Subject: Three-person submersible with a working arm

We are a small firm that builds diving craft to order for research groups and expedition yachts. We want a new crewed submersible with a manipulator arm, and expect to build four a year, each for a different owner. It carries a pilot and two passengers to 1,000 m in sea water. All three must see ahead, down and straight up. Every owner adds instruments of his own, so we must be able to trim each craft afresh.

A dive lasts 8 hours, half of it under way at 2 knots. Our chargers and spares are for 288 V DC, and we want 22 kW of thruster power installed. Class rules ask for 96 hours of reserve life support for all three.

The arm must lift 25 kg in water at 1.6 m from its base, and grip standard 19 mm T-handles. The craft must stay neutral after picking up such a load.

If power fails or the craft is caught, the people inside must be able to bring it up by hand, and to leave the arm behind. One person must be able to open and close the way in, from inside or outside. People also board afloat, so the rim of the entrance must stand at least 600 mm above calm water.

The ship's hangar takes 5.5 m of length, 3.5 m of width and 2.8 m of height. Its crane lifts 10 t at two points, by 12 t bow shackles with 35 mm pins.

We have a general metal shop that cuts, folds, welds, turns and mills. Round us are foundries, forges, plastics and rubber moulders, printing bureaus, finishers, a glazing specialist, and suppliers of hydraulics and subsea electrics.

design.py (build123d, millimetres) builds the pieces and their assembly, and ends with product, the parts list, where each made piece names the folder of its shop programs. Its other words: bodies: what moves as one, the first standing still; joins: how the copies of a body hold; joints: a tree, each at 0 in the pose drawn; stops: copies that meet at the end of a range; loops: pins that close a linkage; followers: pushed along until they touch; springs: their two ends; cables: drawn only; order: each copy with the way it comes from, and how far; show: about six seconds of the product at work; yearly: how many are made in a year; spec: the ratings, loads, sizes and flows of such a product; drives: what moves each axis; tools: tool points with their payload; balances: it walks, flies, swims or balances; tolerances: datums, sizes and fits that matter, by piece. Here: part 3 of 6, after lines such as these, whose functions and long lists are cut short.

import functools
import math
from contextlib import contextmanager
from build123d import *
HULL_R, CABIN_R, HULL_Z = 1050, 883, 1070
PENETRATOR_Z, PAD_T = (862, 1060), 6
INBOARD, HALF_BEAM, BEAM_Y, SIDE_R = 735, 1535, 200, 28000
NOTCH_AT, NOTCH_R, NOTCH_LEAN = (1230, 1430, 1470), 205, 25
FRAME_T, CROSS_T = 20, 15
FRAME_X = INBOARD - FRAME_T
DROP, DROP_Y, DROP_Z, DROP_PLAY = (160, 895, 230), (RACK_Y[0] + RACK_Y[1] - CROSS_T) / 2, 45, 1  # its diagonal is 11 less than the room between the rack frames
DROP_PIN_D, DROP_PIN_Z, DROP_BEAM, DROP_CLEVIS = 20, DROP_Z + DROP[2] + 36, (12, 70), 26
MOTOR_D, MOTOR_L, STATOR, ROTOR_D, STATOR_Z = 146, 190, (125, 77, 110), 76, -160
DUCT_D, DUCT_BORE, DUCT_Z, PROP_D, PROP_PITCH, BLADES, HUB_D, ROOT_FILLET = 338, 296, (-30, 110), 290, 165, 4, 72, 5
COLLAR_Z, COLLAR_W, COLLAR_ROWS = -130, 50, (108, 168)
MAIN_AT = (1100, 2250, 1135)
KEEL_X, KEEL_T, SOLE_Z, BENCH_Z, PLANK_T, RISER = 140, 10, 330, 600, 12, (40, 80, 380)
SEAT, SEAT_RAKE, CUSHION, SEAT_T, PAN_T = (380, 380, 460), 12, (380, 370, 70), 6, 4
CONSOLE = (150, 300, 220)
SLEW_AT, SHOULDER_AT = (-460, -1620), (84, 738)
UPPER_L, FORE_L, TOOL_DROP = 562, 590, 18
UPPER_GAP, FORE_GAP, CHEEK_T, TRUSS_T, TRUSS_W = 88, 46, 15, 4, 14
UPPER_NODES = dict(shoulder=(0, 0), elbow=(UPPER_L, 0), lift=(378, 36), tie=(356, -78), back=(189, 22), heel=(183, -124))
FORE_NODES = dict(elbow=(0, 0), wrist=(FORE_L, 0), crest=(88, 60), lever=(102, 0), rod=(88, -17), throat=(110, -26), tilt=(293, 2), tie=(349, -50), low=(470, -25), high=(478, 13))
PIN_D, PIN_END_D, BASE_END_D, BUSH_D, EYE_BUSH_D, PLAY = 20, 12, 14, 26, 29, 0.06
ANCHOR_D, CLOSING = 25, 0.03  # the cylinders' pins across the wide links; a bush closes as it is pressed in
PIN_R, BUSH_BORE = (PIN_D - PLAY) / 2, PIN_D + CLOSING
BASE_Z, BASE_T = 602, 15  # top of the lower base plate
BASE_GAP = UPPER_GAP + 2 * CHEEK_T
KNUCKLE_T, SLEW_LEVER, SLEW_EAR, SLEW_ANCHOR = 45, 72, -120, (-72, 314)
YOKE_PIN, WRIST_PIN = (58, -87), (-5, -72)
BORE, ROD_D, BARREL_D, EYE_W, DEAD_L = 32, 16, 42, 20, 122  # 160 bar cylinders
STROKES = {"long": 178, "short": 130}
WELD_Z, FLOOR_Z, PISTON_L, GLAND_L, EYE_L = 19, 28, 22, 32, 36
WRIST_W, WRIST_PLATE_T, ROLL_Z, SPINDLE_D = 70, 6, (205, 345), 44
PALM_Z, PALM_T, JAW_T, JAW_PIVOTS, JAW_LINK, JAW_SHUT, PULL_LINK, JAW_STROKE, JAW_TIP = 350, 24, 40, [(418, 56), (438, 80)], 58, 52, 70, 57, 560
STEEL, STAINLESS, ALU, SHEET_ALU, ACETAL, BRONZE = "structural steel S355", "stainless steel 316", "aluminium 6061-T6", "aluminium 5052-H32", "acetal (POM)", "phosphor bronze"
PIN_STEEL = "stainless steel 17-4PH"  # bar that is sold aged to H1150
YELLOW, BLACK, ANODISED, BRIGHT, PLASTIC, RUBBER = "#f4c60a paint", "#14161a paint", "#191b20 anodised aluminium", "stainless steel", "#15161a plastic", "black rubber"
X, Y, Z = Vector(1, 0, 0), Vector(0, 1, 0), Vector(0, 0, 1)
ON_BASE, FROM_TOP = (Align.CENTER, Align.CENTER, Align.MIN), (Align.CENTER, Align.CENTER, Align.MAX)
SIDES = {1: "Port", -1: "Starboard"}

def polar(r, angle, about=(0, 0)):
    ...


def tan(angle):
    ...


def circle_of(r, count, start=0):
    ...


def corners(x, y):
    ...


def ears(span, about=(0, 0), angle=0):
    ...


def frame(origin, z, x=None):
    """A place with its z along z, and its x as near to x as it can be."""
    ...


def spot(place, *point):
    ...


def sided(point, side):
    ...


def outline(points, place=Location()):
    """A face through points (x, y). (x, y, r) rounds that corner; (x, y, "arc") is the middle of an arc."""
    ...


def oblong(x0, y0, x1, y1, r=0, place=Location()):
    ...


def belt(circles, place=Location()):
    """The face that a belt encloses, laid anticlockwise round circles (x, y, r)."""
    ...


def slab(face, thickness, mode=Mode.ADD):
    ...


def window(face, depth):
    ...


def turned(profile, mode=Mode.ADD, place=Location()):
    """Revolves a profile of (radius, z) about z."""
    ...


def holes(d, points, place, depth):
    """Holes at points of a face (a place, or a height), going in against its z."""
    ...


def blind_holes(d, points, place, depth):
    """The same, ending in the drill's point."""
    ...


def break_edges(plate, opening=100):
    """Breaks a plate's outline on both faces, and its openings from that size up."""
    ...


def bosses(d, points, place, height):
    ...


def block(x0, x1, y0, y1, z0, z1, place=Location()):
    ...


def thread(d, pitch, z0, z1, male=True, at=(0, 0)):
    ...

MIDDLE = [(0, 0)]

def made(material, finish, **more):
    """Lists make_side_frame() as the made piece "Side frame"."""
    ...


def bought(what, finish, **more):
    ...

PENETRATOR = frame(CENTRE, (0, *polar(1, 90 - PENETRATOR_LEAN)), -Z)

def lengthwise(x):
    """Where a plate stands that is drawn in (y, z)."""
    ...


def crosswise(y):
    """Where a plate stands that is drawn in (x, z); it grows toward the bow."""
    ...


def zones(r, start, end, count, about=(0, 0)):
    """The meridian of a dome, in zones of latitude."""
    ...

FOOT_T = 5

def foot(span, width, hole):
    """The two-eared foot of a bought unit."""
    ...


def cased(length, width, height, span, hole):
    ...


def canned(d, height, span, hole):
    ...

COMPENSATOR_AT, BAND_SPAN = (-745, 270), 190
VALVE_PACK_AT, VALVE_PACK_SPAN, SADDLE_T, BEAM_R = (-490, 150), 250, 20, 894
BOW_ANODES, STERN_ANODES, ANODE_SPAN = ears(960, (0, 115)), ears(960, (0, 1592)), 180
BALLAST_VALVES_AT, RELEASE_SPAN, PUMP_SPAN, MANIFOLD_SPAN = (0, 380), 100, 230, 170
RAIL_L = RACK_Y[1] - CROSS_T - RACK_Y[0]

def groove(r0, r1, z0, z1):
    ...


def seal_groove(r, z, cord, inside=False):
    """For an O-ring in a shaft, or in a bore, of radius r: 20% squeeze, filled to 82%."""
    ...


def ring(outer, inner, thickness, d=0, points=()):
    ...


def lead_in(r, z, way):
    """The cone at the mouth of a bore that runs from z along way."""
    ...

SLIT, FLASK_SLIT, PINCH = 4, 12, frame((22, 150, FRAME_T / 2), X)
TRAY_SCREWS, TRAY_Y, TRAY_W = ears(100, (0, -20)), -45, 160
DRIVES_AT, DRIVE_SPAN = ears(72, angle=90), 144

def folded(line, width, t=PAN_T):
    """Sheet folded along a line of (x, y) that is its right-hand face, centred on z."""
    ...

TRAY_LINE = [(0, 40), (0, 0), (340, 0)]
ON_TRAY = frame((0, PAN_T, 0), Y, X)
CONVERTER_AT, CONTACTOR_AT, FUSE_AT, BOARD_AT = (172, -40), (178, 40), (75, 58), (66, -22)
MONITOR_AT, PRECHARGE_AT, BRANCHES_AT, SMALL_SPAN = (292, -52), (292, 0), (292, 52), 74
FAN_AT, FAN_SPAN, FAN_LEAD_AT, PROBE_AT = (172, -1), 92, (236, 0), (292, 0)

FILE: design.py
BOARD, BOARD_HOLES, BOARD_T, STANDOFF_H = (84, 96), corners(37, 43), 1.6, 8
BOARD_PLUGS = {"24V in": (-36, 16), "stop loop": (-36, -4), "contactor": (-36, -22), "solenoids A": (-14, 42), "solenoids B": (-14, -42), "CAN": (36, 14), "CAN out": (36, -4), "leak probe": (36, -22)}


@made(SHEET_ALU, "aluminium")
def make_bottle_tray():
    with BuildPart() as tray:
        folded(TRAY_LINE, TRAY_W)
        holes(6.6, [(y - TRAY_Y, x) for x, y in TRAY_SCREWS], frame((PAN_T, 0, 0), X, Y), PAN_T)
        holes(4, [*ears(104, CONVERTER_AT), *ears(72, CONTACTOR_AT), *ears(FAN_SPAN, FAN_AT), *(p for at in (FUSE_AT, MONITOR_AT, PRECHARGE_AT, BRANCHES_AT) for p in ears(SMALL_SPAN, at))], ON_TRAY, PAN_T)
        holes(10, [FAN_LEAD_AT], ON_TRAY, PAN_T)
        holes(3, BOARD_HOLES, ON_TRAY * Pos(*BOARD_AT), PAN_T)
    return tray.part


@bought("brushless motor drive 288 V 40 A peak, Hall inputs, CAN", "#8b9096 paint", grams=900)
def make_thruster_drive():
    return cased(130, 70, 60, DRIVE_SPAN, 4.5)


@bought("radial fan 76 x 30, 24 V 5 W", PLASTIC, grams=90)
def make_bottle_fan():
    """It carries the 50 W that the converter loses to the bottle's wall, which the sea cools."""
    return cased(76, 76, 30, FAN_SPAN, 4.5)


@bought("isolated DC-DC converter 288 V to 24 V 600 W", "#8b9096 paint", grams=450)
def make_converter():
    return cased(90, 66, 36, 104, 4.5)


@bought("sealed DC contactor 450 V 150 A, coil 24 V 8 W", PLASTIC, grams=430)
def make_contactor():
    return canned(56, 66, 72, 4.5)


@bought("DC fuse block 500 V: 100 A main, 4 A for the converter", "#dcdcd4 plastic", grams=160)
def make_main_fuse():
    return cased(60, 28, 36, SMALL_SPAN, 4.5)


@bought("DC fuse block 500 V: 40 A for each drive, 16 A for the pump, 6 A for the lamps", "#dcdcd4 plastic", grams=180)
def make_branch_fuses():
    return cased(60, 48, 36, SMALL_SPAN, 4.5)


@bought("precharge relay 450 V with 100 ohm 50 W resistor, coil 24 V 2 W", PLASTIC, grams=150)
def make_precharge_relay():
    return cased(60, 44, 40, SMALL_SPAN, 4.5)

@bought("insulation monitor for 500 V DC, 24 V 2 W, CAN", "#8b9096 paint", grams=120)
def make_insulation_monitor():
    return cased(60, 48, 30, SMALL_SPAN, 4.5)


@made("FR4", "green plastic")
def make_driver_board():
    """CAN node with stop loop, contactor and precharge outputs, leak probe and twelve solenoid outputs."""
    with BuildPart() as board:
        slab(oblong(-BOARD[0] / 2, -BOARD[1] / 2, BOARD[0] / 2, BOARD[1] / 2), BOARD_T)
        holes(3.2, BOARD_HOLES, BOARD_T, BOARD_T)
    return board.part


@bought("hexagon standoff M3 x 8, male and female", "brass", grams=2, threads=[thread(3, 0.5, 0, -4), thread(3, 0.5, 8, 1, False)])
def make_standoff():
    with BuildPart() as standoff:
        slab(outline(circle_of(3.1, 6)), STANDOFF_H)
        bosses(3, MIDDLE, -4, 4)
        holes(3, MIDDLE, STANDOFF_H, 7)
    return standoff.part


@made("mild steel S235", BLACK)
def make_drop_weight():
    with BuildPart() as weight:
        Box(*DROP, align=ON_BASE)
        holes(30, ears(DROP[1] - 120, (0, DROP[2] / 2)), lengthwise(DROP[0] / 2), DROP[0])  # for slings
    return weight.part


@made(STEEL, BLACK)
def make_weight_lug():
    low = DROP_Z + DROP[2] - DROP_PIN_Z
    with BuildPart() as lug:
        slab(outline([(-50, low), (50, low), polar(26, 25), (0, 26, "arc"), polar(26, 155)]), FRAME_T)
        holes(DROP_PIN_D + 2 * DROP_PLAY, [(0, -DROP_PLAY)], FRAME_T, FRAME_T)
    return lug.part


@made(STEEL, BLACK)
def make_weight_beam():
    """Two span the rack as the clevis of the weight's lug, and their lower edges keep the weight from swinging."""
    low = DROP_Z + DROP[2] + DROP_PLAY - DROP_PIN_Z
    with BuildPart() as beam:
        slab(oblong(-RAIL_L / 2, low, RAIL_L / 2, low + DROP_BEAM[1]), DROP_BEAM[0])
        window(oblong(-75, low - 20, 75, low + 8, 6), DROP_BEAM[0])  # clears the lug's weld
        holes(DROP_PIN_D + 0.5, MIDDLE, DROP_BEAM[0], DROP_BEAM[0])
        holes(8, ears(RELEASE_SPAN), DROP_BEAM[0], DROP_BEAM[0])
    return beam.part


@bought("hydraulic pin puller, 20 mm pin, 45 mm stroke, sprung out, 5 kN at 100 bar over the sea", BRIGHT, grams=1700)
def make_weight_release():
    with BuildPart() as release:
        add(canned(60, 100, RELEASE_SPAN, 9))
        turned([(0, 0), (DROP_PIN_D / 2, 0), (DROP_PIN_D / 2, -52), (DROP_PIN_D / 2 - 2, -54), (0, -54)])
    return release.part


@bought("subsea hydraulic power unit 288 V 2.2 kW, 160 bar 6 l/min, with drive and relief valve", ANODISED, grams=34000)
def make_power_unit():
    return canned(190, 360, PUMP_SPAN, 9)


@bought("seawater ballast pump 288 V 1.5 kW, 130 bar, with drive, and a check valve in its outlet to the sea", ANODISED, grams=22000)
def make_ballast_pump():
    return canned(150, 380, PUMP_SPAN, 9)


@bought("subsea seawater valve block 160 bar: flood and pump-out solenoid valves 24 V 0.5 A, spring to close and tight both ways, with sea strainer and 6 l/min flow regulator", BRIGHT, grams=6500)
def make_ballast_valves():
    """One valve meters the sea into the hard tank, the other opens the tank to the pump. Without power both shut it off."""
    with BuildPart() as valves:
        add(cased(140, 90, 110, MANIFOLD_SPAN, 9))
        bosses(50, MIDDLE, frame((0, 45, 60), Y), 50)
    return valves.part


@bought("ultrasonic tank level sender M20x1.5 with bonded seal and keyed plug, 24 V 1 W, CAN, 125 bar", BRIGHT, grams=260, threads=[thread(20, 1.5, 0, -20)])
def make_level_sender():
    """Its tip looks up from the hard tank's floor. The pilot's screen shows the litres, and warns if they change with both valves shut."""
    with BuildPart() as sender:
        turned([(0, -100), (6, -100), (6, -20), (10, -20), (10, 0), (13, 0), (13, 32), (6, 40), (0, 40)])
        slab(outline(circle_of(15.6, 6)), 10)
    return sender.part


@bought("ballast air manifold with regulator, blow and vent pilot valves 24 V, and an air-piloted emergency blow valve", BRIGHT, grams=7500)
def make_air_manifold():
    return cased(140, 90, 110, MANIFOLD_SPAN, 9)


VALVE_PORTS = [(-75 + 30 * k, z) for k in range(6) for z in (50, 85)]


@bought("six-station hydraulic valve pack 160 bar, two stations reduced to 100 bar, proportional solenoids 24 V 0.5 A, pilot-operated checks, "
        "and behind them a relief and a make-up valve on each port, set 20 bar over its feed", BRIGHT, grams=9500)
def make_valve_pack():
    with BuildPart() as pack:
        add(cased(210, 84, 115, VALVE_PACK_SPAN, 9))
        bosses(14, [(x, -z) for x, z in VALVE_PORTS], frame((0, 42, 0), Y), 40)
    return pack.part


@bought("oil compensator 2.5 l, spring loaded", PLASTIC, grams=5200)
def make_compensator():
    with BuildPart() as can:
        turned([(0, -150), (58, -150), (65, -143), (65, 150), (50, 165), (10, 165), (10, 185), (0, 185)])
    return can.part


@bought("stainless saddle clip for 130 mm pipe", BRIGHT, grams=330)
def make_compensator_band():
    with BuildPart() as band:
        slab(outline([(110, 0), (110, FOOT_T), (68, FOOT_T), (68, 65), (0, 133, "arc"), (-68, 65), (-68, FOOT_T), (-110, FOOT_T), (-110, 0),
                      (-65, 0), (-65, 65), (0, 130, "arc"), (65, 65), (65, 0)], crosswise(14)), 28)
        holes(9, ears(BAND_SPAN), FOOT_T, FOOT_T)
    return band.part


# ---------------------------------------------------------------- thrusters: z points to the propeller
MOTOR_SCREWS, DUCT_SCREWS, MOTOR_PLUG = circle_of(68, 4, 45), circle_of(58, 4, 45), (0, 37)
BEARING, BEARING_Z, DRIVE_PIN_D, DRIVE_PIN_Z, HUB_Z = (20, 47, 14), (-28, -MOTOR_L), 8, 22, (16, 68)  # 6204


@made(ALU, ANODISED)
def make_motor_housing():
    r, bore, seat, stop = MOTOR_D / 2, STATOR[0] / 2, BEARING[1] / 2 - 0.01, STATOR_Z + STATOR[2]  # seat N7
    with BuildPart() as housing:
        turned([(bore + 1, -MOTOR_L), (r, -MOTOR_L), (r, -1), (r - 1, 0), (18, 0), (17.5, -0.5), (17.5, -7), (14, -7), (14, -12), (20, -12), (20, -14), (seat, -14),
                (seat, -27.5), (seat + 0.5, -28), (bore - 3, -28), (bore - 3, stop), (bore, stop), (bore, 2 - MOTOR_L)])
        holes(6, DUCT_SCREWS, 0, 18)
        holes(5, MOTOR_SCREWS, 16 - MOTOR_L, 16)
    return housing.part


@made(ALU, ANODISED)
def make_motor_cap():
    r, seat = STATOR[0] / 2 - PLAY / 2, BEARING[1] / 2
    with BuildPart() as cap:
        turned([(0, -32), (62, -32, 8), (62, -10), (MOTOR_D / 2, -10), (MOTOR_D / 2, 0), (r, 0), (r, 13), (r - 1, 14), (seat + 0.5, 14), (seat, 13.5), (seat, 0), (20, 0), (20, -4), (0, -4)])
        seal_groove(STATOR[0] / 2, 7, 3)
        holes(5.5, MOTOR_SCREWS, 0, 10)
        holes(20, [MOTOR_PLUG], 14, 46)
        holes(8, [(0, -40)], 14, 46)  # oil from its own compensator
    return cap.part


@bought("frameless brushless motor 125 x 110, 288 V 5.5 kW, 26 N m at 2000 rpm, Hall sensors", "copper", grams=6100)
def make_stator():
    return ring(STATOR[0] - PLAY, *STATOR[1:])


@bought("frameless brushless motor 125 x 110, 288 V 5.5 kW, 26 N m at 2000 rpm, Hall sensors", "blackened steel", grams=3200)
def make_rotor():
    return ring(ROTOR_D - 1, 26, STATOR[2])


@made(STAINLESS, BRIGHT, threads=[thread(16, 2, HUB_Z[1] + 2, HUB_Z[1] + 18)])
def make_propeller_shaft():
    seat, body, free, top = BEARING[0] / 2 + 0.005, 13 - PLAY / 2, 10 - PLAY / 2, HUB_Z[1]
    with BuildPart() as shaft:
        turned([(0, -MOTOR_L), (seat - 1, -MOTOR_L), (seat, 1 - MOTOR_L), (seat, 14 - MOTOR_L), (body, 14 - MOTOR_L), (body, STATOR_Z + STATOR[2]), (15, STATOR_Z + STATOR[2]), (15, -32), (13, -30), (13, -28),
                (seat, -28), (seat, -13), (free, -12), (free, top - 2), (6.5, top - 2), (6.5, top + 2), (8, top + 2), (8, top + 17), (7, top + 18), (0, top + 18)])
        holes(DRIVE_PIN_D, MIDDLE, frame((10, 0, DRIVE_PIN_Z), X), 20)
    return shaft.part


@bought("BEARING 6204", "steel")
def make_bearing_inner_ring():
    return ring(28.6, BEARING[0], BEARING[2])


@bought("BEARING 6204", "steel")
def make_bearing_outer_ring():
    return ring(BEARING[1], 28.7, BEARING[2])


@bought("rotary shaft seal 20 x 35 x 7, FKM", RUBBER, material="rubber FKM", grams=9)
def make_shaft_seal():
    with BuildPart() as seal:
        turned([(17.5, 0), (17.5, 7), (11, 7), (9.8, 2), (11, 0), (13, 4), (15.5, 4), (15.5, 0)])
    return seal.part


@made("PA12", PLASTIC)
def make_duct():
    (low, top), bore, outer = DUCT_Z, DUCT_BORE / 2, DUCT_D / 2
    with BuildPart() as duct:
        turned([(bore + 9, low, 4), (outer, low, 5), (outer, low + 30), (bore + 7, top), (bore + 2, top), (bore, top - 40), (bore, low + 35)])
        turned([(40, 0), (MOTOR_D / 2 + 0.3, 0), (MOTOR_D / 2 + 0.3, low), (MOTOR_D / 2 + 7, low), (MOTOR_D / 2 + 7, 6), (MOTOR_D / 2 + 3, 10), (40, 10)])
        for angle in range(0, 360, 90):
            slab(belt([(low + 9, 0, 6), (1, 0, 4)], frame((*polar(MOTOR_D / 2 + 3, angle), 0), (*polar(1, angle), 0), Z)), bore + 12 - MOTOR_D / 2 - 3)
        holes(6.6, DUCT_SCREWS, 10, 10)
    return duct.part


def blade_section(r, chord, thick):
    """An oval at radius r, set to the pitch."""
    points = [(chord / 2 * math.sin(k * math.pi / 8), thick / 2 * math.cos(k * math.pi / 8)) for k in range(16)]
    oval = Edge.make_spline([Vector(point) for point in points], periodic=True, parameters=list(range(17)))
    return Wire([Plane((r, 0, sum(HUB_Z) / 2), (0, 2 * math.pi * r, PROP_PITCH), X) * oval])


def pin_slot():
    return belt([(way * 25.5, 0, DRIVE_PIN_D / 2 + 0.15) for way in (-1, 1)])


def blade():
    sections = [(20, 40, 13), (55, 66, 11), (95, 92, 8), (PROP_D / 2 + 2, 104, 5)]  # radius, chord, thickness
    return Solid.make_loft([blade_section(*section) for section in sections])


@made(ALU, ANODISED)
def make_propeller():
    """The motor's peak torque bends each blade's root at 35 MPa."""
    with BuildPart() as propeller:
        bosses(HUB_D, MIDDLE, HUB_Z[0], HUB_Z[1] - HUB_Z[0])
        with PolarLocations(0, BLADES, 180 / BLADES):
            add(blade())
        fillet([e for e in propeller.edges().filter_by(GeomType.BSPLINE) if all(abs(math.hypot((e @ t).X, (e @ t).Y) - HUB_D / 2) < 0.1 for t in (0.2, 0.7))], ROOT_FILLET)
        Cylinder(PROP_D / 2, 300, mode=Mode.INTERSECT)
        holes(20.2, MIDDLE, HUB_Z[1], HUB_Z[1])
        window(pin_slot(), DRIVE_PIN_Z + DRIVE_PIN_D / 2)
    return propeller.part


@made(STAINLESS, BRIGHT, threads=[thread(16, 2, 0, 22, False)])
def make_spinner():
    with BuildPart() as spinner:
        turned([(0, 0), (29, 0), (29, 14), (22, 32, "arc"), (6, 42), (0, 42)])
        holes(16, MIDDLE, 27, 27)
        for way in (1, -1):
            blind_holes(6, MIDDLE, frame((way * 29, 0, 7), X * way), 10)  # for a pin spanner
    return spinner.part


COLLAR_BOLTS, COLLAR_PINCH = [(x, y) for x in COLLAR_ROWS for y in (-13, 13)], frame((-98, 20, 0), Y)


@made(ALU, ANODISED)
def make_thruster_collar():
    low = Pos(0, 0, -COLLAR_W / 2)
    with BuildPart() as collar:
        bosses(MOTOR_D + 24, MIDDLE, low, COLLAR_W)
        slab(oblong(0, -26, COLLAR_ROWS[1] + 16, -CROSS_T / 2, 2, low), COLLAR_W)
        slab(oblong(-110, -20, 0, 20, 4, low), COLLAR_W)
        fillet([e for e in collar.edges().filter_by(Axis.Z) if 75 < abs(e.center().X) < 84.9], 6.5)
        holes(MOTOR_D + 0.1, MIDDLE, COLLAR_W / 2, COLLAR_W)
        window(oblong(-120, -SLIT / 2, -60, SLIT / 2, 0, low), COLLAR_W)
        holes(10, COLLAR_BOLTS, frame((0, 0, 0), Y), 26)
        holes(8, MIDDLE, COLLAR_PINCH, 40)
        holes(9, MIDDLE, COLLAR_PINCH, 20)
    return collar.part


def thruster_place(kind, side):
    if kind == "main":
        return frame(sided(MAIN_AT, side), Y, X * -side)
    return frame(sided(NOTCH_AT, side), (-side, 0, 1), -Z) * Pos(0, 0, -sum(DUCT_Z) / 2)


STRUT = frame((0, -CROSS_T / 2, COLLAR_Z), Y, X)  # in the thruster's place
OIL_CAN_X, OIL_CAN_SPAN = 830, 90


def oil_can_place(kind, side):
    """Where a thruster's compensator stands on its strut."""
    if kind == "main":
        return Pos(side * OIL_CAN_X, MAIN_AT[1] + COLLAR_Z, MAIN_AT[2] + CROSS_T / 2)
    return frame((side * OIL_CAN_X, NOTCH_AT[1] + CROSS_T / 2, 1125), Y)


def strut_holes(kind):
    holes(10.5, COLLAR_BOLTS, CROSS_T, CROSS_T)
    holes(6, ears(OIL_CAN_SPAN), (thruster_place(kind, 1) * STRUT).inverse() * oil_can_place(kind, 1), CROSS_T)


@bought("oil compensator 0.25 l, spring loaded to 0.3 bar", PLASTIC, grams=700)
def make_thruster_compensator():
    return canned(66, 110, OIL_CAN_SPAN, 6.6)


@made(STEEL, BLACK)
def make_main_strut():
    root = MAIN_AT[0] - INBOARD
    with BuildPart() as strut:
        slab(outline([(91, -30), (130, -30), (root, -70), (root, 70), (130, 30), (91, 30)]), CROSS_T)
        strut_holes("main")
    return strut.part


@made(STEEL, BLACK)
def make_canted_strut():
    flat = lambda x, z, *r: (*tuple(spot((thruster_place("canted", 1) * STRUT).inverse(), x, NOTCH_AT[1], z))[:2], *r)
    with BuildPart() as strut:
        slab(outline([flat(1307, 1264), flat(1140, 1097, 60), flat(INBOARD, 1060), flat(INBOARD, 1190), flat(1085, 1170, 40), flat(1225, 1268), flat(1264, 1307)]), CROSS_T)
        strut_holes("canted")
    return strut.part


# ---------------------------------------------------------------- cabin: every piece passes the hatch
KEEL_MID = KEEL_X + KEEL_T / 2
SOLE_SCREWS, BENCH_SCREWS, RISER_SCREWS = ([(side * KEEL_MID, y) for side in SIDES for y in ys] for ys in ((-300, -190), (-110, 210), (320, 600)))
DAIS_Z, COOLER_AT, COOLER_SPAN = BENCH_Z + RISER[1], (80, 470), 330
PASSENGER_SEATS, PILOT_SEAT, SEAT_SCREWS = [(-380, 230), (380, 230)], (0, 650), [(0, -310), (0, -110)]
CONSOLE_AT, CONSOLE_SPAN, RISER_WALL = (290, 300), CONSOLE[1] + 44, 4
SCRUBBER_AT, HAND_PUMP_AT, TELEPHONE_AT, LOCKER_AT = (495, 425), (-440, 385), (-545, 385), (638, 50)  # beside the consoles, and outboard of the passengers
SCRUBBER_SPAN, HAND_PUMP_SPAN, TELEPHONE_SPAN, LOCKER_SPAN, COOLANT_WAY = 210, 120, 180, 320, (-440, 520)
KEEL_R, KEEL_PAD, LEG_Y, LEG_LEAN, FOOTWELL = 852, (60, 19.7), 50, 37, (-150, 290)
SOLE_R, TOE_RAIL_W = 468, 28
TOE_RAIL_SCREWS = [polar(SOLE_R - TOE_RAIL_W / 2, -90 + 14 * k) for k in range(-2, 3)]
LEG_R = KEEL_R + math.sqrt(CABIN_R ** 2 - LEG_Y ** 2) - math.sqrt(CABIN_R ** 2 - KEEL_MID ** 2)
LEG_FOOT = Pos(0, HULL_Z) * Rot(0, 0, LEG_LEAN) * Pos(0, -LEG_R)


@made(ALU, BLACK)
def make_cabin_keel():
    foot_at, bilge, low = lambda x: tuple(spot(PENETRATOR, x, 0, PENETRATOR_Z[0] - CROSS_T))[1:], lambda angle: (*polar(KEEL_R, angle, (0, HULL_Z)), "arc"), HULL_Z - KEEL_R
    with BuildPart() as keel:
        slab(outline([(-405, SOLE_Z), (-405, SOLE_Z - 10), bilge(-105), (-40, low), (40, low), bilge(-66), foot_at(66), foot_at(-66), (690, BENCH_Z), (FOOTWELL[0], BENCH_Z), (FOOTWELL[0], SOLE_Z)]), KEEL_T)
        window(outline([(300, 340, 20), (560, 540, 20), (300, 540, 20)]), KEEL_T)
        holes(6, ears(COOLER_SPAN, COOLER_AT), KEEL_T, KEEL_T)
        for screws, z in ((SOLE_SCREWS, SOLE_Z), (BENCH_SCREWS, BENCH_Z), (RISER_SCREWS, BENCH_Z)):
            holes(6, [(y, 0) for _, y in screws[:2]], frame((0, z, KEEL_T / 2), Y), 24)
    return keel.part


@made("rubber CR", RUBBER)
def make_keel_pad():
    with BuildPart() as pad:
        slab(oblong(-KEEL_PAD[0] / 2, -KEEL_PAD[1], KEEL_PAD[0] / 2, 0, 1), KEEL_T)
    return pad.part


@made(SHEET_ALU, "#8a9894 paint")
def make_cabin_sole():
    with BuildPart() as sole:
        slab(outline([(250, -152, 10), (-250, -152, 10), (-250, -395), (0, -SOLE_R, "arc"), (250, -395)]), PLANK_T)
        holes(6.6, SOLE_SCREWS, PLANK_T, PLANK_T)
        holes(6, TOE_RAIL_SCREWS, PLANK_T, PLANK_T)
    return sole.part


@made(SHEET_ALU, BLACK)
def make_toe_rail():
    with BuildPart() as rail:
        slab(outline(zones(SOLE_R, -121, -59, 1) + zones(SOLE_R - TOE_RAIL_W, -59, -121, 1)), PLANK_T)
        holes(6.6, TOE_RAIL_SCREWS, PLANK_T, PLANK_T)
    return rail.part


@made(ALU, BLACK)
def make_footwell_floor():
    """The pilot's feet stand on it between the keels, 420 below his cushion, in a well 280 wide that is open to the bow."""
    with BuildPart() as floor:
        slab(oblong(-KEEL_X, FOOTWELL[0], KEEL_X, FOOTWELL[1]), KEEL_T)
    return floor.part


@made(SHEET_ALU, BLACK)
def make_cabin_bench():
    """One each side of the footwell."""
    (x, y), inner = PASSENGER_SEATS[1], KEEL_X - 5
    with BuildPart() as bench:
        slab(outline([(inner, FOOTWELL[0], 30), (705, FOOTWELL[0], 70), (705, 250, 70), (inner, 250, 30)]), PLANK_T)
        holes(6.6, BENCH_SCREWS[:2], PLANK_T, PLANK_T)
        holes(8, [(x + u, y + v) for u, v in SEAT_SCREWS], PLANK_T, PLANK_T)
        holes(6, ears(LOCKER_SPAN, LOCKER_AT, 90), PLANK_T, PLANK_T)
    return bench.part


@made(SHEET_ALU, BLACK)
def make_bench_leg():
    with BuildPart() as leg:
        slab(outline([(350, BENCH_Z), *(tuple(spot(LEG_FOOT, x, 0, 0))[:2] for x in (-40, 40)), (620, BENCH_Z)]), KEEL_T)
    return leg.part


@made(ALU, BLACK)
def make_dais_riser():
    with BuildPart() as riser:
        with BuildSketch(Plane.XZ):
            RectangleRounded(*RISER[:2], 2 * RISER_WALL)
            RectangleRounded(RISER[0] - 2 * RISER_WALL, RISER[1] - 2 * RISER_WALL, RISER_WALL, mode=Mode.SUBTRACT)
        extrude(amount=RISER[2] / 2, both=True)
        holes(6.6, ears(RISER_SCREWS[1][1] - RISER_SCREWS[0][1], angle=90), RISER[1] / 2, RISER[1])
    return riser.part


@bought("ribbed end plug for 80 x 40 box tube", PLASTIC, material="LDPE", grams=15)
def make_riser_plug():
    x, y = RISER[0] / 2, RISER[1] / 2
    with BuildPart() as plug:
        slab(oblong(-x, -y, x, y, 2 * RISER_WALL), 3)
        slab(oblong(RISER_WALL - x, RISER_WALL - y, x - RISER_WALL, y - RISER_WALL, RISER_WALL), -12)
    return plug.part


@made(SHEET_ALU, BLACK)
def make_pilot_dais():
    middle, half = CONSOLE_AT[1] + CONSOLE[1] / 2, [(605, 262, 25), (605, 475, 25), (400, 645, 25)]
    with BuildPart() as dais:
        slab(outline([*half, *((-x, y, r) for x, y, r in half[::-1])]), PLANK_T)
        holes(6, ears(SCRUBBER_SPAN, SCRUBBER_AT, 90) + ears(HAND_PUMP_SPAN, HAND_PUMP_AT, 90) + ears(TELEPHONE_SPAN, TELEPHONE_AT, 90), PLANK_T, PLANK_T)
        holes(6.6, RISER_SCREWS, PLANK_T, PLANK_T)
        holes(8, [(u, PILOT_SEAT[1] + v) for u, v in SEAT_SCREWS], PLANK_T, PLANK_T)
        holes(6, [p for side in SIDES for span in (CONSOLE_SPAN, 230) for p in ears(span, (side * CONSOLE_AT[0], middle), 90)], PLANK_T, PLANK_T)
        holes(40, [*ears(420, (0, 570)), COOLANT_WAY], PLANK_T, PLANK_T)
    return dais.part


PAN_LINE = [(-SEAT[1], 0), (0, 0), polar(SEAT[2], 90 - SEAT_RAKE)]
CONSOLE_LINE = [(-34, 0), (0, 0), (0, CONSOLE[2] - 50), (CONSOLE[1], CONSOLE[2]), (CONSOLE[1], 0), (CONSOLE[1] + 34, 0)]
DESK = frame((CONSOLE[1] / 2, CONSOLE[2] - 25, 0), (-50, CONSOLE[1], 0), Z) * Pos(0, 0, PAN_T)
DESK_PLACES = [(0, 65), (0, -75)]


@made(SHEET_ALU, BLACK)
def make_seat_pan():
    with BuildPart() as pan:
        folded(PAN_LINE, SEAT[0], SEAT_T)
        holes(9, [(v, u) for u, v in SEAT_SCREWS], frame((0, SEAT_T, 0), Y), SEAT_T)
        holes(14, [(y - PILOT_SEAT[1], x) for x, y in RISER_SCREWS], frame((0, SEAT_T, 0), Y), SEAT_T)
    return pan.part


@made("foam", "#3c424a leather")
def make_cushion():
    """Self-skinning foam with a dished face."""
    with BuildPart() as cushion:
        extrude(oblong(-CUSHION[0] / 2, -CUSHION[1] / 2, CUSHION[0] / 2, CUSHION[1] / 2, 50), CUSHION[2], taper=4)
        fillet(cushion.faces().sort_by(Axis.Z)[-1].edges(), 22)
        add(Solid.make_cylinder(900, 600, Plane((0, -300, CUSHION[2] + 890), Z, Y)), mode=Mode.SUBTRACT)
    return cushion.part


@made(SHEET_ALU, BLACK)
def make_console():
    with BuildPart() as console:
        folded(CONSOLE_LINE, CONSOLE[0])
        holes(4, [p for at in DESK_PLACES for p in ears(110, at)], DESK, PAN_T)
        holes(20, DESK_PLACES, DESK, PAN_T)
        holes(6.6, ears(CONSOLE_SPAN, (CONSOLE[1] / 2, 0)), frame((0, PAN_T, 0), Y), PAN_T)
    return console.part


@bought("four-axis Hall joystick 24 V, CAN", PLASTIC, grams=600)
def make_joystick():
    with BuildPart() as stick:
        foot(110, 80, 4.5)
        turned([(0, 0), (38, 0), (34, 20), (10, 45), (10, 60), (19, 75), (21, 125), (12, 140), (0, 140)])
    return stick.part


@bought("emergency stop button, two break contacts 24 V 6 A", "#c8201a plastic", grams=180)
def make_stop_button():
    with BuildPart() as button:
        foot(110, 60, 4.5)
        turned([(0, 0), (28, 0), (28, 30), (12, 30), (12, 42), (20, 42), (18, 54), (0, 56)])
    return button.part


@bought("touch screen 7 inch 24 V 8 W on a desk stand", PLASTIC, grams=900)
def make_touch_screen():
    with BuildPart() as screen:
        foot(110, 70, 4.5)
        add(block(-20, 20, -10, 10, 0, 50))
        add(block(-90, 90, -14, 14, 40, 165))
    return screen.part


@bought("gas panel: main and reserve oxygen flowmeters, cabin gauges and a hand valve for blowing ballast", BRIGHT, grams=1400)
def make_gas_panel():
    return cased(90, 80, 70, 110, 4.5)


@bought("marine PLC 24 V 15 W with CAN, breakers, heading and attitude sensors", "#8b9096 paint", grams=3200)
def make_controller():
    return cased(200, 120, 120, 230, 6.6)


@bought("emergency battery 24 V 20 Ah, sealed lead acid, fused", PLASTIC, grams=9000)
def make_emergency_battery():
    return cased(200, 120, 150, 230, 6.6)


@bought("water-cooled marine air conditioner 24 V 200 W, with coolant pump", "#3c424a paint", grams=14000)
def make_air_conditioner():
    return cased(290, 200, 170, COOLER_SPAN, 6.6)


@bought("hydraulic hand pump 400 bar with reservoir, folding lever and a selector for two lines", "#c8201a paint", grams=2400)
def make_hand_pump():
    """Against the sea at 1,000 m the guillotine needs 221 bar of it, and the arm's clamps 301. Its lines and all that they feed bear 400."""
    return cased(90, 70, 120, 120, 6.6)


@bought("soda-lime scrubber, 7 kg for three people and 12 h, with blower 24 V 10 W", "#3c424a paint", grams=11000)
def make_scrubber():
    return canned(180, 380, SCRUBBER_SPAN, 6.6)


@bought("reserve life support locker with a padded lid: 7.5 kg of lithium hydroxide curtains; two serve three people for 96 h without power", "#8b9096 paint", grams=9500)
def make_reserve_locker():
    return cased(290, 130, 345, LOCKER_SPAN, 6.6)


@bought("underwater telephone and VHF radio 24 V, 3 W on standby", "#3c424a paint", grams=1600)
def make_telephone():
    return cased(150, 90, 70, TELEPHONE_SPAN, 6.6)


# ---------------------------------------------------------------- arm: base and slew yoke, about the slew axis
WEB_X, WEB_Y, WEB_T = -160, (130, 640), 25
WEB_SCREWS, BASE_POSTS = [(WEB_X, y) for y in (160, 420, 560)], [(-10, 420), (-10, 560)]
ARM_STUDS, CLAMP_NOSE, ARM_RELEASE_SPAN, GUSSET_Y = [(-85, 450), (-85, 580)], 56, 96, (-1115, -985)
STUD_D, STUD_H, STUD_TAPER = 40, 20, 25  # the cone's root, height and half angle
SHELF_Z = BASE_Z - BASE_T - CROSS_T


@made(STEEL, BLACK)
def make_arm_shelf():
    with BuildPart() as shelf:
        slab(oblong(-250, 385, 20, 660, 12), CROSS_T)
        holes(26, WEB_SCREWS[1:] + BASE_POSTS, CROSS_T, CROSS_T)  # the base's bolt heads lie free in these
        holes(CLAMP_NOSE + 0.5, ARM_STUDS, CROSS_T, CROSS_T)
        holes(8, [p for at in ARM_STUDS for p in ears(ARM_RELEASE_SPAN, at)], CROSS_T, CROSS_T)
    return shelf.part


def stud_flank(depth, inset=0):
    return STUD_D / 2 - depth * tan(STUD_TAPER) - inset, -depth


@bought("subsea pull-stud clamp with a short 50 degree cone, locked by springs with 20 kN; oil at 200 bar over the sea frees and ejects its stud", BRIGHT, grams=1900)
def make_arm_release():
    """Two of these, flush with its top, are all that holds the arm on its shelf. The arm's greatest moment pulls on each with 9 kN."""
    with BuildPart() as clamp:
        add(canned(70, 70, ARM_RELEASE_SPAN, 9))
        bosses(CLAMP_NOSE, MIDDLE, -CROSS_T, CROSS_T)
        turned([(0, 0), stud_flank(0), stud_flank(STUD_H + 2), (0, -STUD_H - 2)], Mode.SUBTRACT, frame((0, 0, -CROSS_T), -Z))
    return clamp.part


@bought("short-cone pull stud M16 for the clamp, stainless", BRIGHT, grams=150, threads=[thread(16, 2, 0, BASE_T - 1)])
def make_pull_stud():
    """Freed, the arm tips over the shelf's front edge. The cone then leaves its seat at 15 degrees to its axis at most, and touches nothing."""
    with BuildPart() as stud:
        turned([(0, -STUD_H), stud_flank(STUD_H), stud_flank(14), stud_flank(13, 4), stud_flank(9, 6), stud_flank(7), stud_flank(0), (8, 0), (8, BASE_T - 1), (0, BASE_T - 1)])
    return stud.part


@made(STEEL, BLACK)
def make_shelf_gusset():
    with BuildPart() as gusset:
        slab(outline([(-FRAME_X, 260), (30 - FRAME_X, 260), (-460, SHELF_Z - 30), (-460, SHELF_Z), (-FRAME_X, SHELF_Z)]), CROSS_T)
        break_edges(gusset)
    return gusset.part


CUTTER_AT, CUTTER_SPAN, ARM_ANODE_AT = (-85, 620), 130, (-138, 290)


@made(ALU, ANODISED)
def make_base_plate():
    with BuildPart() as plate:
        slab(belt([(0, 0, 30), (10, 640, 15), (WEB_X - 5, 640, 15), (WEB_X + 5, 140, 25)]), BASE_T)
        holes(BASE_END_D, [(0, 0), SLEW_ANCHOR], BASE_T, BASE_T)
        holes(13, WEB_SCREWS + BASE_POSTS, BASE_T, BASE_T)
        holes(8, ears(CUTTER_SPAN, CUTTER_AT) + ears(ANODE_SPAN, ARM_ANODE_AT, 90), BASE_T, BASE_T)
        holes(16, ARM_STUDS, BASE_T, BASE_T)
    return plate.part


@made(ALU, ANODISED)
def make_base_web():
    with BuildPart() as web:
        slab(oblong(WEB_Y[0], 0, WEB_Y[1], BASE_GAP), WEB_T)
        for start in (195, 260, 325, 467):
            window(oblong(start, 22, start + 46, BASE_GAP - 22, 12), WEB_T)
        for face in (frame((0, BASE_GAP, WEB_T / 2), Y), frame((0, 0, WEB_T / 2), -Y)):
            holes(12, [(y, 0) for _, y in WEB_SCREWS], face, 34)
    return web.part


@made(STAINLESS, BRIGHT)
def make_base_post():
    return tapped_pin(28, BASE_GAP, spigot=0, screw=12, depth=34)


@bought("hydraulic hose guillotine, 60 x 50 window, cuts at 120 bar, fed through a pull-off coupling", ANODISED, grams=1900)
def make_hose_cutter():
    """It shares a line with the arm's two clamps, and has cut before they open."""
    with BuildPart() as cutter:
        add(cased(100, 44, 85, CUTTER_SPAN, 9))
        add(block(-30, 30, -30, 30, 8, 58), mode=Mode.SUBTRACT)
    return cutter.part


KNUCKLE_SCREWS, KNUCKLE_Z = [33, 52], (BASE_Z + 2, BASE_Z + BASE_GAP - 2 - KNUCKLE_T)
SLEW_PIN, KNUCKLE_DOWELS = polar(SLEW_LEVER, SLEW_EAR), ears(24, (43, 0), 90)  # the dowels line up the two knuckles' bores
EAR_GRUB = frame((*polar(SLEW_LEVER + 17, SLEW_EAR), KNUCKLE_T / 2), (*polar(1, SLEW_EAR), 0))


@made(ALU, ANODISED)
def make_slew_knuckle():
    with BuildPart() as knuckle:
        slab(belt([(0, 0, FORE_GAP / 2), (*SLEW_PIN, 17)]), KNUCKLE_T)
        slab(oblong(0, -FORE_GAP / 2, 62, FORE_GAP / 2), KNUCKLE_T)
        fillet(knuckle.edges().filter_by(Axis.Z).sort_by_distance((12, -23, 20))[0], 9)
        holes(BUSH_D, MIDDLE, KNUCKLE_T, KNUCKLE_T)
        holes(PIN_D, [SLEW_PIN], KNUCKLE_T, KNUCKLE_T)
        holes(8, [(u, 0) for u in KNUCKLE_SCREWS], frame((0, FORE_GAP / 2, KNUCKLE_T / 2), Y), FORE_GAP)
        holes(5, KNUCKLE_DOWELS, frame((0, FORE_GAP / 2, KNUCKLE_T / 2), Y), FORE_GAP)
        holes(6, MIDDLE, EAR_GRUB, 17)
    return knuckle.part


YOKE_T = UPPER_GAP / 2 - 2 - FORE_GAP / 2
YOKE_GRUB = frame((YOKE_PIN[0] + 26, YOKE_PIN[1], YOKE_T / 2), X)
YOKE_SCREWS = [(u - SHOULDER_AT[0], z + KNUCKLE_T / 2 - SHOULDER_AT[1]) for u in KNUCKLE_SCREWS for z in KNUCKLE_Z]
YOKE_DOWELS = [(u - SHOULDER_AT[0], z + v + KNUCKLE_T / 2 - SHOULDER_AT[1]) for u, v in KNUCKLE_DOWELS for z in KNUCKLE_Z]


@made(ALU, ANODISED)
def make_yoke_plate():
    with BuildPart() as plate:
        slab(outline([(-62, -132, 5), (84, -132, 30), (84, -60, 30), (22, 24, 22), (-26, 24, 22), (-26, -22, 9), (-62, -22, 5)]), YOKE_T)
        holes(BUSH_D, MIDDLE, YOKE_T, YOKE_T)
        holes(PIN_D, [YOKE_PIN], YOKE_T, YOKE_T)
        holes(9, YOKE_SCREWS, YOKE_T, YOKE_T)
        holes(5, YOKE_DOWELS, YOKE_T, YOKE_T)
        holes(6, MIDDLE, YOKE_GRUB, 26)
    return plate.part


STRAP_T = 2


@made(STAINLESS, BRIGHT)
def make_yoke_strap():
    """It lies under the heads of the yoke's two aft screws."""
    (x, low), (_, high) = YOKE_SCREWS[:2]
    with BuildPart() as strap:
        slab(belt([(x, low, 8), (x, high + 10, 8)]), STRAP_T)
        holes(9, YOKE_SCREWS[:2], STRAP_T, STRAP_T)
    return strap.part


# ---------------------------------------------------------------- arm: links, pins and bushes
def truss(nodes, runs, eyes):
    """Bars along runs of nodes; eyes gives (outside, hole) for the nodes that carry a pin or screw."""
    with BuildPart() as lattice:
        with BuildSketch():
            for run in runs:
                for a, b in zip(run.split(), run.split()[1:]):
                    add(belt([(*nodes[a], TRUSS_W / 2), (*nodes[b], TRUSS_W / 2)]))
            for name, (outside, _) in eyes.items():
                with Locations(nodes[name]):
                    Circle(outside / 2)
        extrude(amount=TRUSS_T)
        for name, (_, hole) in eyes.items():
            holes(hole, [nodes[name]], TRUSS_T, TRUSS_T)
    return lattice.part


@made(STAINLESS, "#8fa3c4 stainless steel")
def make_upper_truss():
    with BuildPart() as lattice:
        add(truss(UPPER_NODES, ["shoulder back lift elbow tie heel shoulder", "lift tie back heel"],
                  dict(shoulder=(38, PIN_END_D), elbow=(38, PIN_END_D), lift=(34, PIN_END_D), heel=(34, PIN_END_D), tie=(28, 9))))
        break_edges(lattice, opening=20)
    return lattice.part


@made(STAINLESS, "#8fa3c4 stainless steel")
def make_fore_truss():
    return truss(FORE_NODES, ["elbow crest high wrist low tie throat lever crest", "lever tilt high low", "tilt tie", "lever rod throat"],
                 dict(elbow=(42, BUSH_D), wrist=(40, PIN_END_D), crest=(32, 9), tie=(30, 9), tilt=(34, PIN_END_D), rod=(28, PIN_END_D)))


def cheek(nodes, rim, bores):
    with BuildPart() as plate:
        slab(belt([(*nodes[name], r) for name, r in rim.items()]), CHEEK_T)
        for name, d in bores.items():
            holes(d, [nodes[name]], CHEEK_T, CHEEK_T)
    return plate.part


@made(ALU, ANODISED)
def make_upper_cheek():
    """The slew drive's rated 250 N m twist the pair by one degree."""
    return cheek(UPPER_NODES, dict(shoulder=24, heel=20, tie=17, elbow=24, lift=22), dict(shoulder=PIN_D, elbow=PIN_D, lift=ANCHOR_D, heel=ANCHOR_D, tie=8))


@made(ALU, ANODISED)
def make_fore_cheek():
    return cheek(FORE_NODES, dict(elbow=26, tie=44, wrist=26, crest=20), dict(elbow=BUSH_D, wrist=PIN_D, tilt=PIN_D, rod=PIN_D, tie=8, crest=8))


def tapped_pin(d, length, spigot=TRUSS_T - 0.3, screw=8, depth=22, end_d=PIN_END_D):
    """A pin between two plates, with a spigot and a tapped hole at each end."""
    r, half = (d - PLAY) / 2, length / 2
    end = [(r, half - 0.8), (r - 0.8, half)]
    if spigot:
        small = (end_d - PLAY) / 2
        end += [(small, half), (small, half + spigot - 0.4), (small - 0.4, half + spigot)]
    with BuildPart() as pin:
        turned([(0, -half - spigot), *((x, -z) for x, z in end[::-1]), *end, (0, half + spigot)])
        for way in (1, -1):
            holes(screw, MIDDLE, frame((0, 0, way * (half + spigot)), Z * way), depth)
    return pin.part


FORE_W, YOKE_W, TONGUE_W = FORE_GAP + 2 * CHEEK_T, UPPER_GAP - 4, FORE_GAP - 4


@made(PIN_STEEL, BRIGHT)
def make_long_pivot():
    return tapped_pin(PIN_D, BASE_GAP)


@made(PIN_STEEL, BRIGHT)
def make_upper_anchor_pin():
    """A stalled cylinder, 12.9 kN, bends it at 230 MPa; the port reliefs let no knock take that past 260."""
    return tapped_pin(ANCHOR_D, BASE_GAP)


@made(PIN_STEEL, BRIGHT)
def make_base_anchor_pin():
    """It bends at 260 MPa at stall, and at 290 when the port reliefs open."""
    return tapped_pin(ANCHOR_D, BASE_GAP, spigot=BASE_T - 0.3, end_d=BASE_END_D)


@made(PIN_STEEL, BRIGHT)
def make_short_pivot():
    return tapped_pin(PIN_D, FORE_W)


@made(PIN_STEEL, BRIGHT)
def make_base_pivot():
    return tapped_pin(PIN_D, BASE_GAP, spigot=BASE_T - 0.3, end_d=BASE_END_D)

@made(PIN_STEEL, BRIGHT)
def make_yoke_pin():
    return tapped_pin(PIN_D, YOKE_W, spigot=0)


@made(PIN_STEEL, BRIGHT)
def make_wrist_lever_pin():
    return tapped_pin(PIN_D, TONGUE_W, spigot=0, depth=16)


@made(STAINLESS, BRIGHT)
def make_keeper():
    return ring(30, 8.4, TRUSS_T)


@made(BRONZE, "bronze")
def make_pivot_bush():
    r = BUSH_D / 2 + 0.025
    with BuildPart() as bush:
        turned([(BUSH_BORE / 2, -18.5), (r - 0.5, -18.5), (r, -18), (r, 0), (18, 0), (18, 1.8), (BUSH_BORE / 2 + 0.5, 1.8), (BUSH_BORE / 2, 1.3)])
    return bush.part


def foot_bush(pin):
    with BuildPart() as bush:
        Cylinder(EYE_BUSH_D / 2 + 0.025, EYE_W)
        Cylinder((pin + CLOSING) / 2, EYE_W, mode=Mode.SUBTRACT)
        chamfer(bush.edges().filter_by(GeomType.CIRCLE), 0.4)
    return bush.part


@made(BRONZE, "bronze")
def make_eye_bush():
    return foot_bush(PIN_D)


@made(BRONZE, "bronze")
def make_anchor_bush():
    return foot_bush(ANCHOR_D)


def sleeve_length(gap):
    return (gap - EYE_W) / 2 - 0.2


@made(ACETAL, PLASTIC)
def make_base_sleeve():
    return ring(31, ANCHOR_D + 0.2, sleeve_length(BASE_GAP))


@made(ACETAL, PLASTIC)
def make_upper_sleeve():
    return ring(31, ANCHOR_D + 0.2, sleeve_length(UPPER_GAP))


@made(ACETAL, PLASTIC)
def make_fore_sleeve():
    return ring(28, PIN_D + 0.2, sleeve_length(FORE_GAP))


# ---------------------------------------------------------------- arm: cylinders, along z from the anchor pin
GLAND_THREAD, GLAND_FLANGE, GLAND_SEALS = 36, 4, (5, 20)
GLAND_D = BORE + 1  # the piston's seal passes the rod-side port without touching it
HONE_RELIEF = 8  # the hone runs out in it, short of the piston's seal


def barrel_end(size):
    return FLOOR_Z + PISTON_L + STROKES[size] + GLAND_L - GLAND_FLANGE


def barrel_ports(size):
    return [frame((BARREL_D / 2, 0, z), X) for z in (FLOOR_Z + 4.5, FLOOR_Z + PISTON_L + STROKES[size] - 4.5)]


def barrel(size):
    """Its bores are honed after foot and elbows are welded on."""
    end, r = barrel_end(size), BARREL_D / 2
    with BuildPart() as tube:
        turned([(BORE / 2, WELD_Z), (r, WELD_Z), (r, end), (GLAND_THREAD / 2, end), (GLAND_THREAD / 2, end - 15), (18.3, end - 15), (18.3, end - 18),
                (GLAND_D / 2 + 0.75, end - 18), (GLAND_D / 2, end - 19.5), (GLAND_D / 2, end - 36.2), (BORE / 2, end - 37.4)])
        groove(0, GLAND_D / 2, FLOOR_Z, FLOOR_Z + HONE_RELIEF)
        for port in barrel_ports(size):
            holes(6, MIDDLE, port, 10)
    return tube.part


@made(STAINLESS, BLACK)
def make_barrel_foot():
    r, spigot = BARREL_D / 2, (BORE - PLAY) / 2
    with BuildPart() as eye:
        turned([(0, -r), (r - 9, -r), (r, 9 - r), (r, WELD_Z), (spigot, WELD_Z), (spigot, FLOOR_Z - 0.5), (spigot - 0.5, FLOOR_Z), (0, FLOOR_Z)])
        for y0, y1 in ((EYE_W / 2, 30), (-30, -EYE_W / 2)):
            add(block(-30, 30, y0, y1, -30, 16), mode=Mode.SUBTRACT)
        holes(EYE_BUSH_D, MIDDLE, frame((0, r, 0), Y), BARREL_D)
    return eye.part


@made(STAINLESS, BLACK, threads=[thread(GLAND_THREAD, 1.5, barrel_end("long"), barrel_end("long") - 15, False)])
def make_long_barrel():
    return barrel("long")


@made(STAINLESS, BLACK, threads=[thread(GLAND_THREAD, 1.5, barrel_end("short"), barrel_end("short") - 15, False)])
def make_short_barrel():
    return barrel("short")


@made(BRONZE, "bronze", threads=[thread(GLAND_THREAD, 1.5, 13, 25)])
def make_gland():
    r, neck = (GLAND_D - PLAY) / 2, GLAND_L - GLAND_FLANGE
    with BuildPart() as gland:
        turned([(ROD_D / 2, 0), (r - 0.6, 0), (r, 0.6), (r, 13), (17, 13), (18, 14), (18, 25), (16.8, 25), (16.8, neck), (BARREL_D / 2, neck), (BARREL_D / 2, GLAND_L), (ROD_D / 2, GLAND_L)])
        seal_groove(GLAND_D / 2, GLAND_SEALS[0], 2.5)
        seal_groove(ROD_D / 2, GLAND_SEALS[1], 2.5, inside=True)
        blind_holes(4, ears(27), Pos(0, 0, GLAND_L), 5)  # for a pin spanner
    return gland.part


@made(BRONZE, "bronze", threads=[thread(12, 1.75, 0, PISTON_L, False)])
def make_piston():
    r = (BORE - PLAY) / 2
    with BuildPart() as piston:
        turned([(6, 0), (14, 0), (14, 3), (r, 5), (r, PISTON_L - 5), (14, PISTON_L - 3), (14, PISTON_L), (6, PISTON_L)])
        seal_groove(BORE / 2, PISTON_L / 2, 2.5)
    return piston.part


def rod_length(size):
    return STROKES[size] + DEAD_L - EYE_L - FLOOR_Z - PISTON_L


def rod(size):
    r, length = (ROD_D - PLAY) / 2, rod_length(size)
    end = [(r, -1.5), (r - 0.6, 0), (4.8, 0), (4.8, 3), (6, 3), (6, 19), (5, 20), (0, 20)]
    with BuildPart() as bar:
        turned([*((x, -z) for x, z in end[::-1]), *((x, length + z) for x, z in end)])
    return bar.part


def rod_threads(size):
    return [thread(12, 1.75, -3, -20), thread(12, 1.75, rod_length(size) + 3, rod_length(size) + 20)]


@made(STAINLESS, "chrome", threads=rod_threads("long"))
def make_long_rod():
    return rod("long")


@made(STAINLESS, "chrome", threads=rod_threads("short"))
def make_short_rod():
    return rod("short")


@made(BRONZE, "bronze", threads=[{"male": False, "d": 12, "pitch": 1.75, "from": [-EYE_L, 0, 0], "to": [-10, 0, 0]}])
def make_rod_eye():
    with BuildPart() as eye:
        slab(outline([(-EYE_L, 11), (-EYE_L, -11), polar(16, -98), (16, 0, "arc"), polar(16, 98)], Pos(0, 0, -EYE_W / 2)), EYE_W)
        holes(PIN_D, MIDDLE, EYE_W / 2, EYE_W)
        holes(12, MIDDLE, frame((-EYE_L, 0, 0), -X), EYE_L)
    return eye.part


@bought("swivel hose elbow M8x1 with bonded seal, stainless, 250 bar", BRIGHT, grams=18, threads=[thread(8, 1, 0, -8)])
def make_hose_elbow():
    return elbow(8, 8)


@bought("weld-on hose elbow with 6 mm spigot, stainless 316, 250 bar", BRIGHT, material=STAINLESS, grams=15)
def make_weld_elbow():
    return elbow(5.9, 3)


def elbow(d, length):
    with BuildPart() as fitting:
        bosses(d, MIDDLE, -length, length)
        slab(outline(circle_of(6.9, 6)), 14)
        holes(3, MIDDLE, 14, 14 + length)
    return fitting.part


HOSE_PITCH, HOSE_BANDS = 11, {"upper arm": [(215, 85), (445, 72)], "forearm": [(170, 80), (420, 46)]}

HOSE_BIGHT = [((-5, 530), 80, 1, (200, 260)), ((45, 345), 100, -1, (80, 30, -30, -80)), ((0, 150), 90, 1, (110, 170))]  # arcs: centre, radius, hand and angles


@bought("stainless hose band 12 x 0.6", BRIGHT, grams=8, flexible=True)
def make_hose_band():
    with BuildPart() as band:
        for grown, mode in ((0.6, Mode.ADD), (0, Mode.SUBTRACT)):
            slab(oblong(HOSE_PITCH - 5 - grown, -2 * HOSE_PITCH - grown, 2 * HOSE_PITCH + 5 + grown, 2 * HOSE_PITCH + grown, 5 + grown, Pos(0, 0, -6)), 12, mode)
    return band.part


# ---------------------------------------------------------------- arm: wrist and parallel jaw
WRIST_EDGE = (-TOOL_DROP - 52, -TOOL_DROP + 52)
HOUSING_SCREWS = [(x, y - TOOL_DROP) for x in (240, 305) for y in (-26, 26)]
BLOCK_SCREWS, BLOCK_DOWELS = (ears(span, (64, -TOOL_DROP), 90) for span in (30, 74))
BLOCK_DOWEL = (12, 30)  # the dowels carry the wrist's moment: 5.4 kN each at stall, 80 MPa on the plate
ROLL_MOTOR_SCREWS, OIL_Z, UNION_SEALS, PALM_SCREWS = ears(78), (256, 331), (244, 292, 339.5), corners(11.5, 11.5)
COLLAR_END, CROSS_PIN_Z, JAW_FLOOR, JAW_GLAND_L, JAW_GLAND_SEALS = 230, 220, 252, 16, (4, 10)
JAW_PISTON_Z = PALM_Z - JAW_GLAND_L - JAW_STROKE - 16
LEVER_GRUB = frame((WRIST_PIN[0], WRIST_PIN[1] - 24, (TONGUE_W + EYE_W + 1) / 4), -Y)
ROD_SLOT = (215, 19)  # way and distance of the floor of the slot for the rod eye


@made(ALU, ANODISED)
def make_wrist_knuckle():
    low = Pos(0, 0, -TONGUE_W / 2)
    with BuildPart() as knuckle:
        slab(belt([(0, 0, 21), (*WRIST_PIN, 24)], low), TONGUE_W)
        slab(oblong(0, -45, 50, 21, 0, low), TONGUE_W)
        add(block(45, 82, *WRIST_EDGE, -WRIST_W / 2, WRIST_W / 2))
        window(oblong(18.5, -120, 45, -24, 11, low), TONGUE_W)
        fillet(knuckle.edges().filter_by(Axis.Z).sort_by_distance((45, 21, 0))[0], 9)
        add(block(ROD_SLOT[1], 120, -120, 120, -EYE_W / 2 - 0.5, EYE_W / 2 + 0.5, Rot(0, 0, ROD_SLOT[0])), mode=Mode.SUBTRACT)
        holes(BUSH_D, MIDDLE, TONGUE_W / 2, TONGUE_W)
        holes(PIN_D, [WRIST_PIN], TONGUE_W / 2, TONGUE_W)
        holes(6, MIDDLE, LEVER_GRUB, 24)
        for z in (WRIST_W / 2, 22 - WRIST_W / 2):
            holes(8, BLOCK_SCREWS, z, 22)
        holes(BLOCK_DOWEL[0], BLOCK_DOWELS, WRIST_W / 2, WRIST_W)
    return knuckle.part


@made(ALU, ANODISED)
def make_wrist_plate():
    with BuildPart() as plate:
        slab(oblong(45, WRIST_EDGE[0], ROLL_Z[1], WRIST_EDGE[1], 10), WRIST_PLATE_T)
        window(belt([(96, 14, 9), (132, 14, 9)]), WRIST_PLATE_T)
        for y in (-14, -40):
            window(belt([(98, y, 7), (122, y, 7)]), WRIST_PLATE_T)
        holes(9, BLOCK_SCREWS + HOUSING_SCREWS, WRIST_PLATE_T, WRIST_PLATE_T)
        holes(BLOCK_DOWEL[0], BLOCK_DOWELS, WRIST_PLATE_T, WRIST_PLATE_T)
    return plate.part


ROLL_MOTOR, MOTOR_PORTS = "orbital hydraulic motor 40 cc, 50 N m, two-bolt flange, 16 mm shaft", [frame((30, 0, z), X) for z in (110, 135)]


def port_thread(port):
    return {"male": False, "d": 8, "pitch": 1, "from": list(port.position), "to": list(spot(port, 0, 0, -10))}


@bought(ROLL_MOTOR, BLACK, grams=2100, threads=[port_thread(port) for port in MOTOR_PORTS])
def make_roll_motor():
    with BuildPart() as motor:
        turned([(0, 90), (27, 90), (30, 93), (30, ROLL_Z[0]), (26.97, ROLL_Z[0]), (26.97, ROLL_Z[0] + 3), (0, ROLL_Z[0] + 3)])
        slab(belt([(39, 0, 9), (0, 0.1, 29), (-39, 0, 9), (0, -0.1, 29)], Pos(0, 0, ROLL_Z[0] - 8)), 8)
        holes(6.6, ROLL_MOTOR_SCREWS, ROLL_Z[0], 8)
        holes(16.05, MIDDLE, ROLL_Z[0] + 3, 40)
        for port in MOTOR_PORTS:
            holes(8, MIDDLE, port, 12)
    return motor.part


@bought(ROLL_MOTOR, "steel", grams=100)
def make_roll_motor_shaft():
    with BuildPart() as shaft:
        bosses(15.97, MIDDLE, ROLL_Z[0] - 36.9, 65)
        holes(6, MIDDLE, frame((8, 0, CROSS_PIN_Z), X), 16)
    return shaft.part


PORT_FLAT = 49  # the bonded seals bear on it
LINER_D, LINER_Z, RELIEF = 50, (COLLAR_END + 0.2, COLLAR_END + 4), (0.8, 2.5, 5)  # depth and half widths of the ramped reliefs that keep the O-rings off the oil holes
JAW_BORE, JAW_GLAND_D = 20, 21  # the piston's seal passes the oil hole in the wider part
UNION_PORTS = [frame((PORT_FLAT, 0, z), X) for z in OIL_Z]


@made(ALU, ANODISED, threads=[port_thread(port) for port in UNION_PORTS])
def make_spindle_housing():
    (low, top), r = ROLL_Z, LINER_D / 2
    with BuildPart() as housing:
        turned([(27.5, low), (50, low), (50, top - 2), (48, top), (r, top), (r, LINER_Z[1]), (27, LINER_Z[1]), (27, low + 0.5)])
        for way in (1, -1):
            flat = frame((0, way * WRIST_W / 2, 0), Y * way, Z)
            add(block(0, 400, -60, 60, 0, 30, flat), mode=Mode.SUBTRACT)
            holes(8, [(x, y + TOOL_DROP) for x, y in HOUSING_SCREWS], flat, 16)
        holes(6, ROLL_MOTOR_SCREWS, low + 18, 18)
        add(block(PORT_FLAT, 60, -30, 30, low, top), mode=Mode.SUBTRACT)
        for port in UNION_PORTS:
            holes(8, MIDDLE, port, 12)
            holes(4, MIDDLE, port, 35)
    return housing.part


@made(BRONZE, "bronze")
def make_spindle_liner():
    """Bearing, thrust face and two-way rotary union of the jaw; its lands run in the union's oil."""
    (low, seat), top, r, outer, (depth, floor, mouth) = LINER_Z, ROLL_Z[1], SPINDLE_D / 2, LINER_D / 2 + 0.02, RELIEF
    reliefs = [p for z in OIL_Z[::-1] for p in ((r, z + mouth), (r + depth, z + floor), (r + depth, z - floor), (r, z - mouth))]
    with BuildPart() as liner:
        turned([(26.8, low), (26.8, seat), (outer, seat), (outer, top - 1), (outer - 0.5, top), (r, top), *reliefs, *lead_in(r, low, 1)[::-1]])
        for port in UNION_PORTS:
            holes(4, MIDDLE, port, 35)
    return liner.part


@made(STAINLESS, "blackened steel")
def make_jaw_spindle():
    r, low, bore, mouth = (SPINDLE_D - PLAY) / 2, ROLL_Z[0] + 3.2, JAW_BORE / 2, JAW_GLAND_D / 2
    with BuildPart() as spindle:
        turned([(0, low), (26, low), (26, COLLAR_END), (r, COLLAR_END), (r, PALM_Z - 1), (r - 1, PALM_Z), (12, PALM_Z), (12, PALM_Z - 3),
                (mouth + 0.5, PALM_Z - 3), (mouth, PALM_Z - 4.5), (mouth, OIL_Z[1] - 3), (bore, OIL_Z[1] - 4.5), (bore, JAW_FLOOR), (0, JAW_FLOOR)])
        holes(16, MIDDLE, low + 28, 28)
        holes(6, MIDDLE, frame((26, 0, CROSS_PIN_Z), X), 52)
        for z in UNION_SEALS:
            seal_groove(SPINDLE_D / 2, z, 2.5)
        for z in OIL_Z:
            groove(20.5, 23, z - 2.5, z + 2.5)
            holes(3, MIDDLE, frame((r, 0, z), X), 15)
        holes(5, PALM_SCREWS, PALM_Z, 15)
    return spindle.part


@made(BRONZE, "bronze")
def make_jaw_gland():
    r = (JAW_GLAND_D - PLAY) / 2
    with BuildPart() as gland:
        turned([(6, 0), (r - 0.5, 0), (r, 0.5), (r, JAW_GLAND_L - 3), (11.9, JAW_GLAND_L - 3), (11.9, JAW_GLAND_L), (6, JAW_GLAND_L)])
        seal_groove(JAW_GLAND_D / 2, JAW_GLAND_SEALS[0], 1.5)
        seal_groove(6, JAW_GLAND_SEALS[1], 1.5, inside=True)
    return gland.part


FINGER_PINS = [polar(JAW_LINK, -JAW_SHUT, p) for p in JAW_PIVOTS]
PULL_PIN = FINGER_PINS[0][0] - math.sqrt(PULL_LINK ** 2 - FINGER_PINS[0][1] ** 2)
LINK_T, FINGER_SLOT = 5, 16
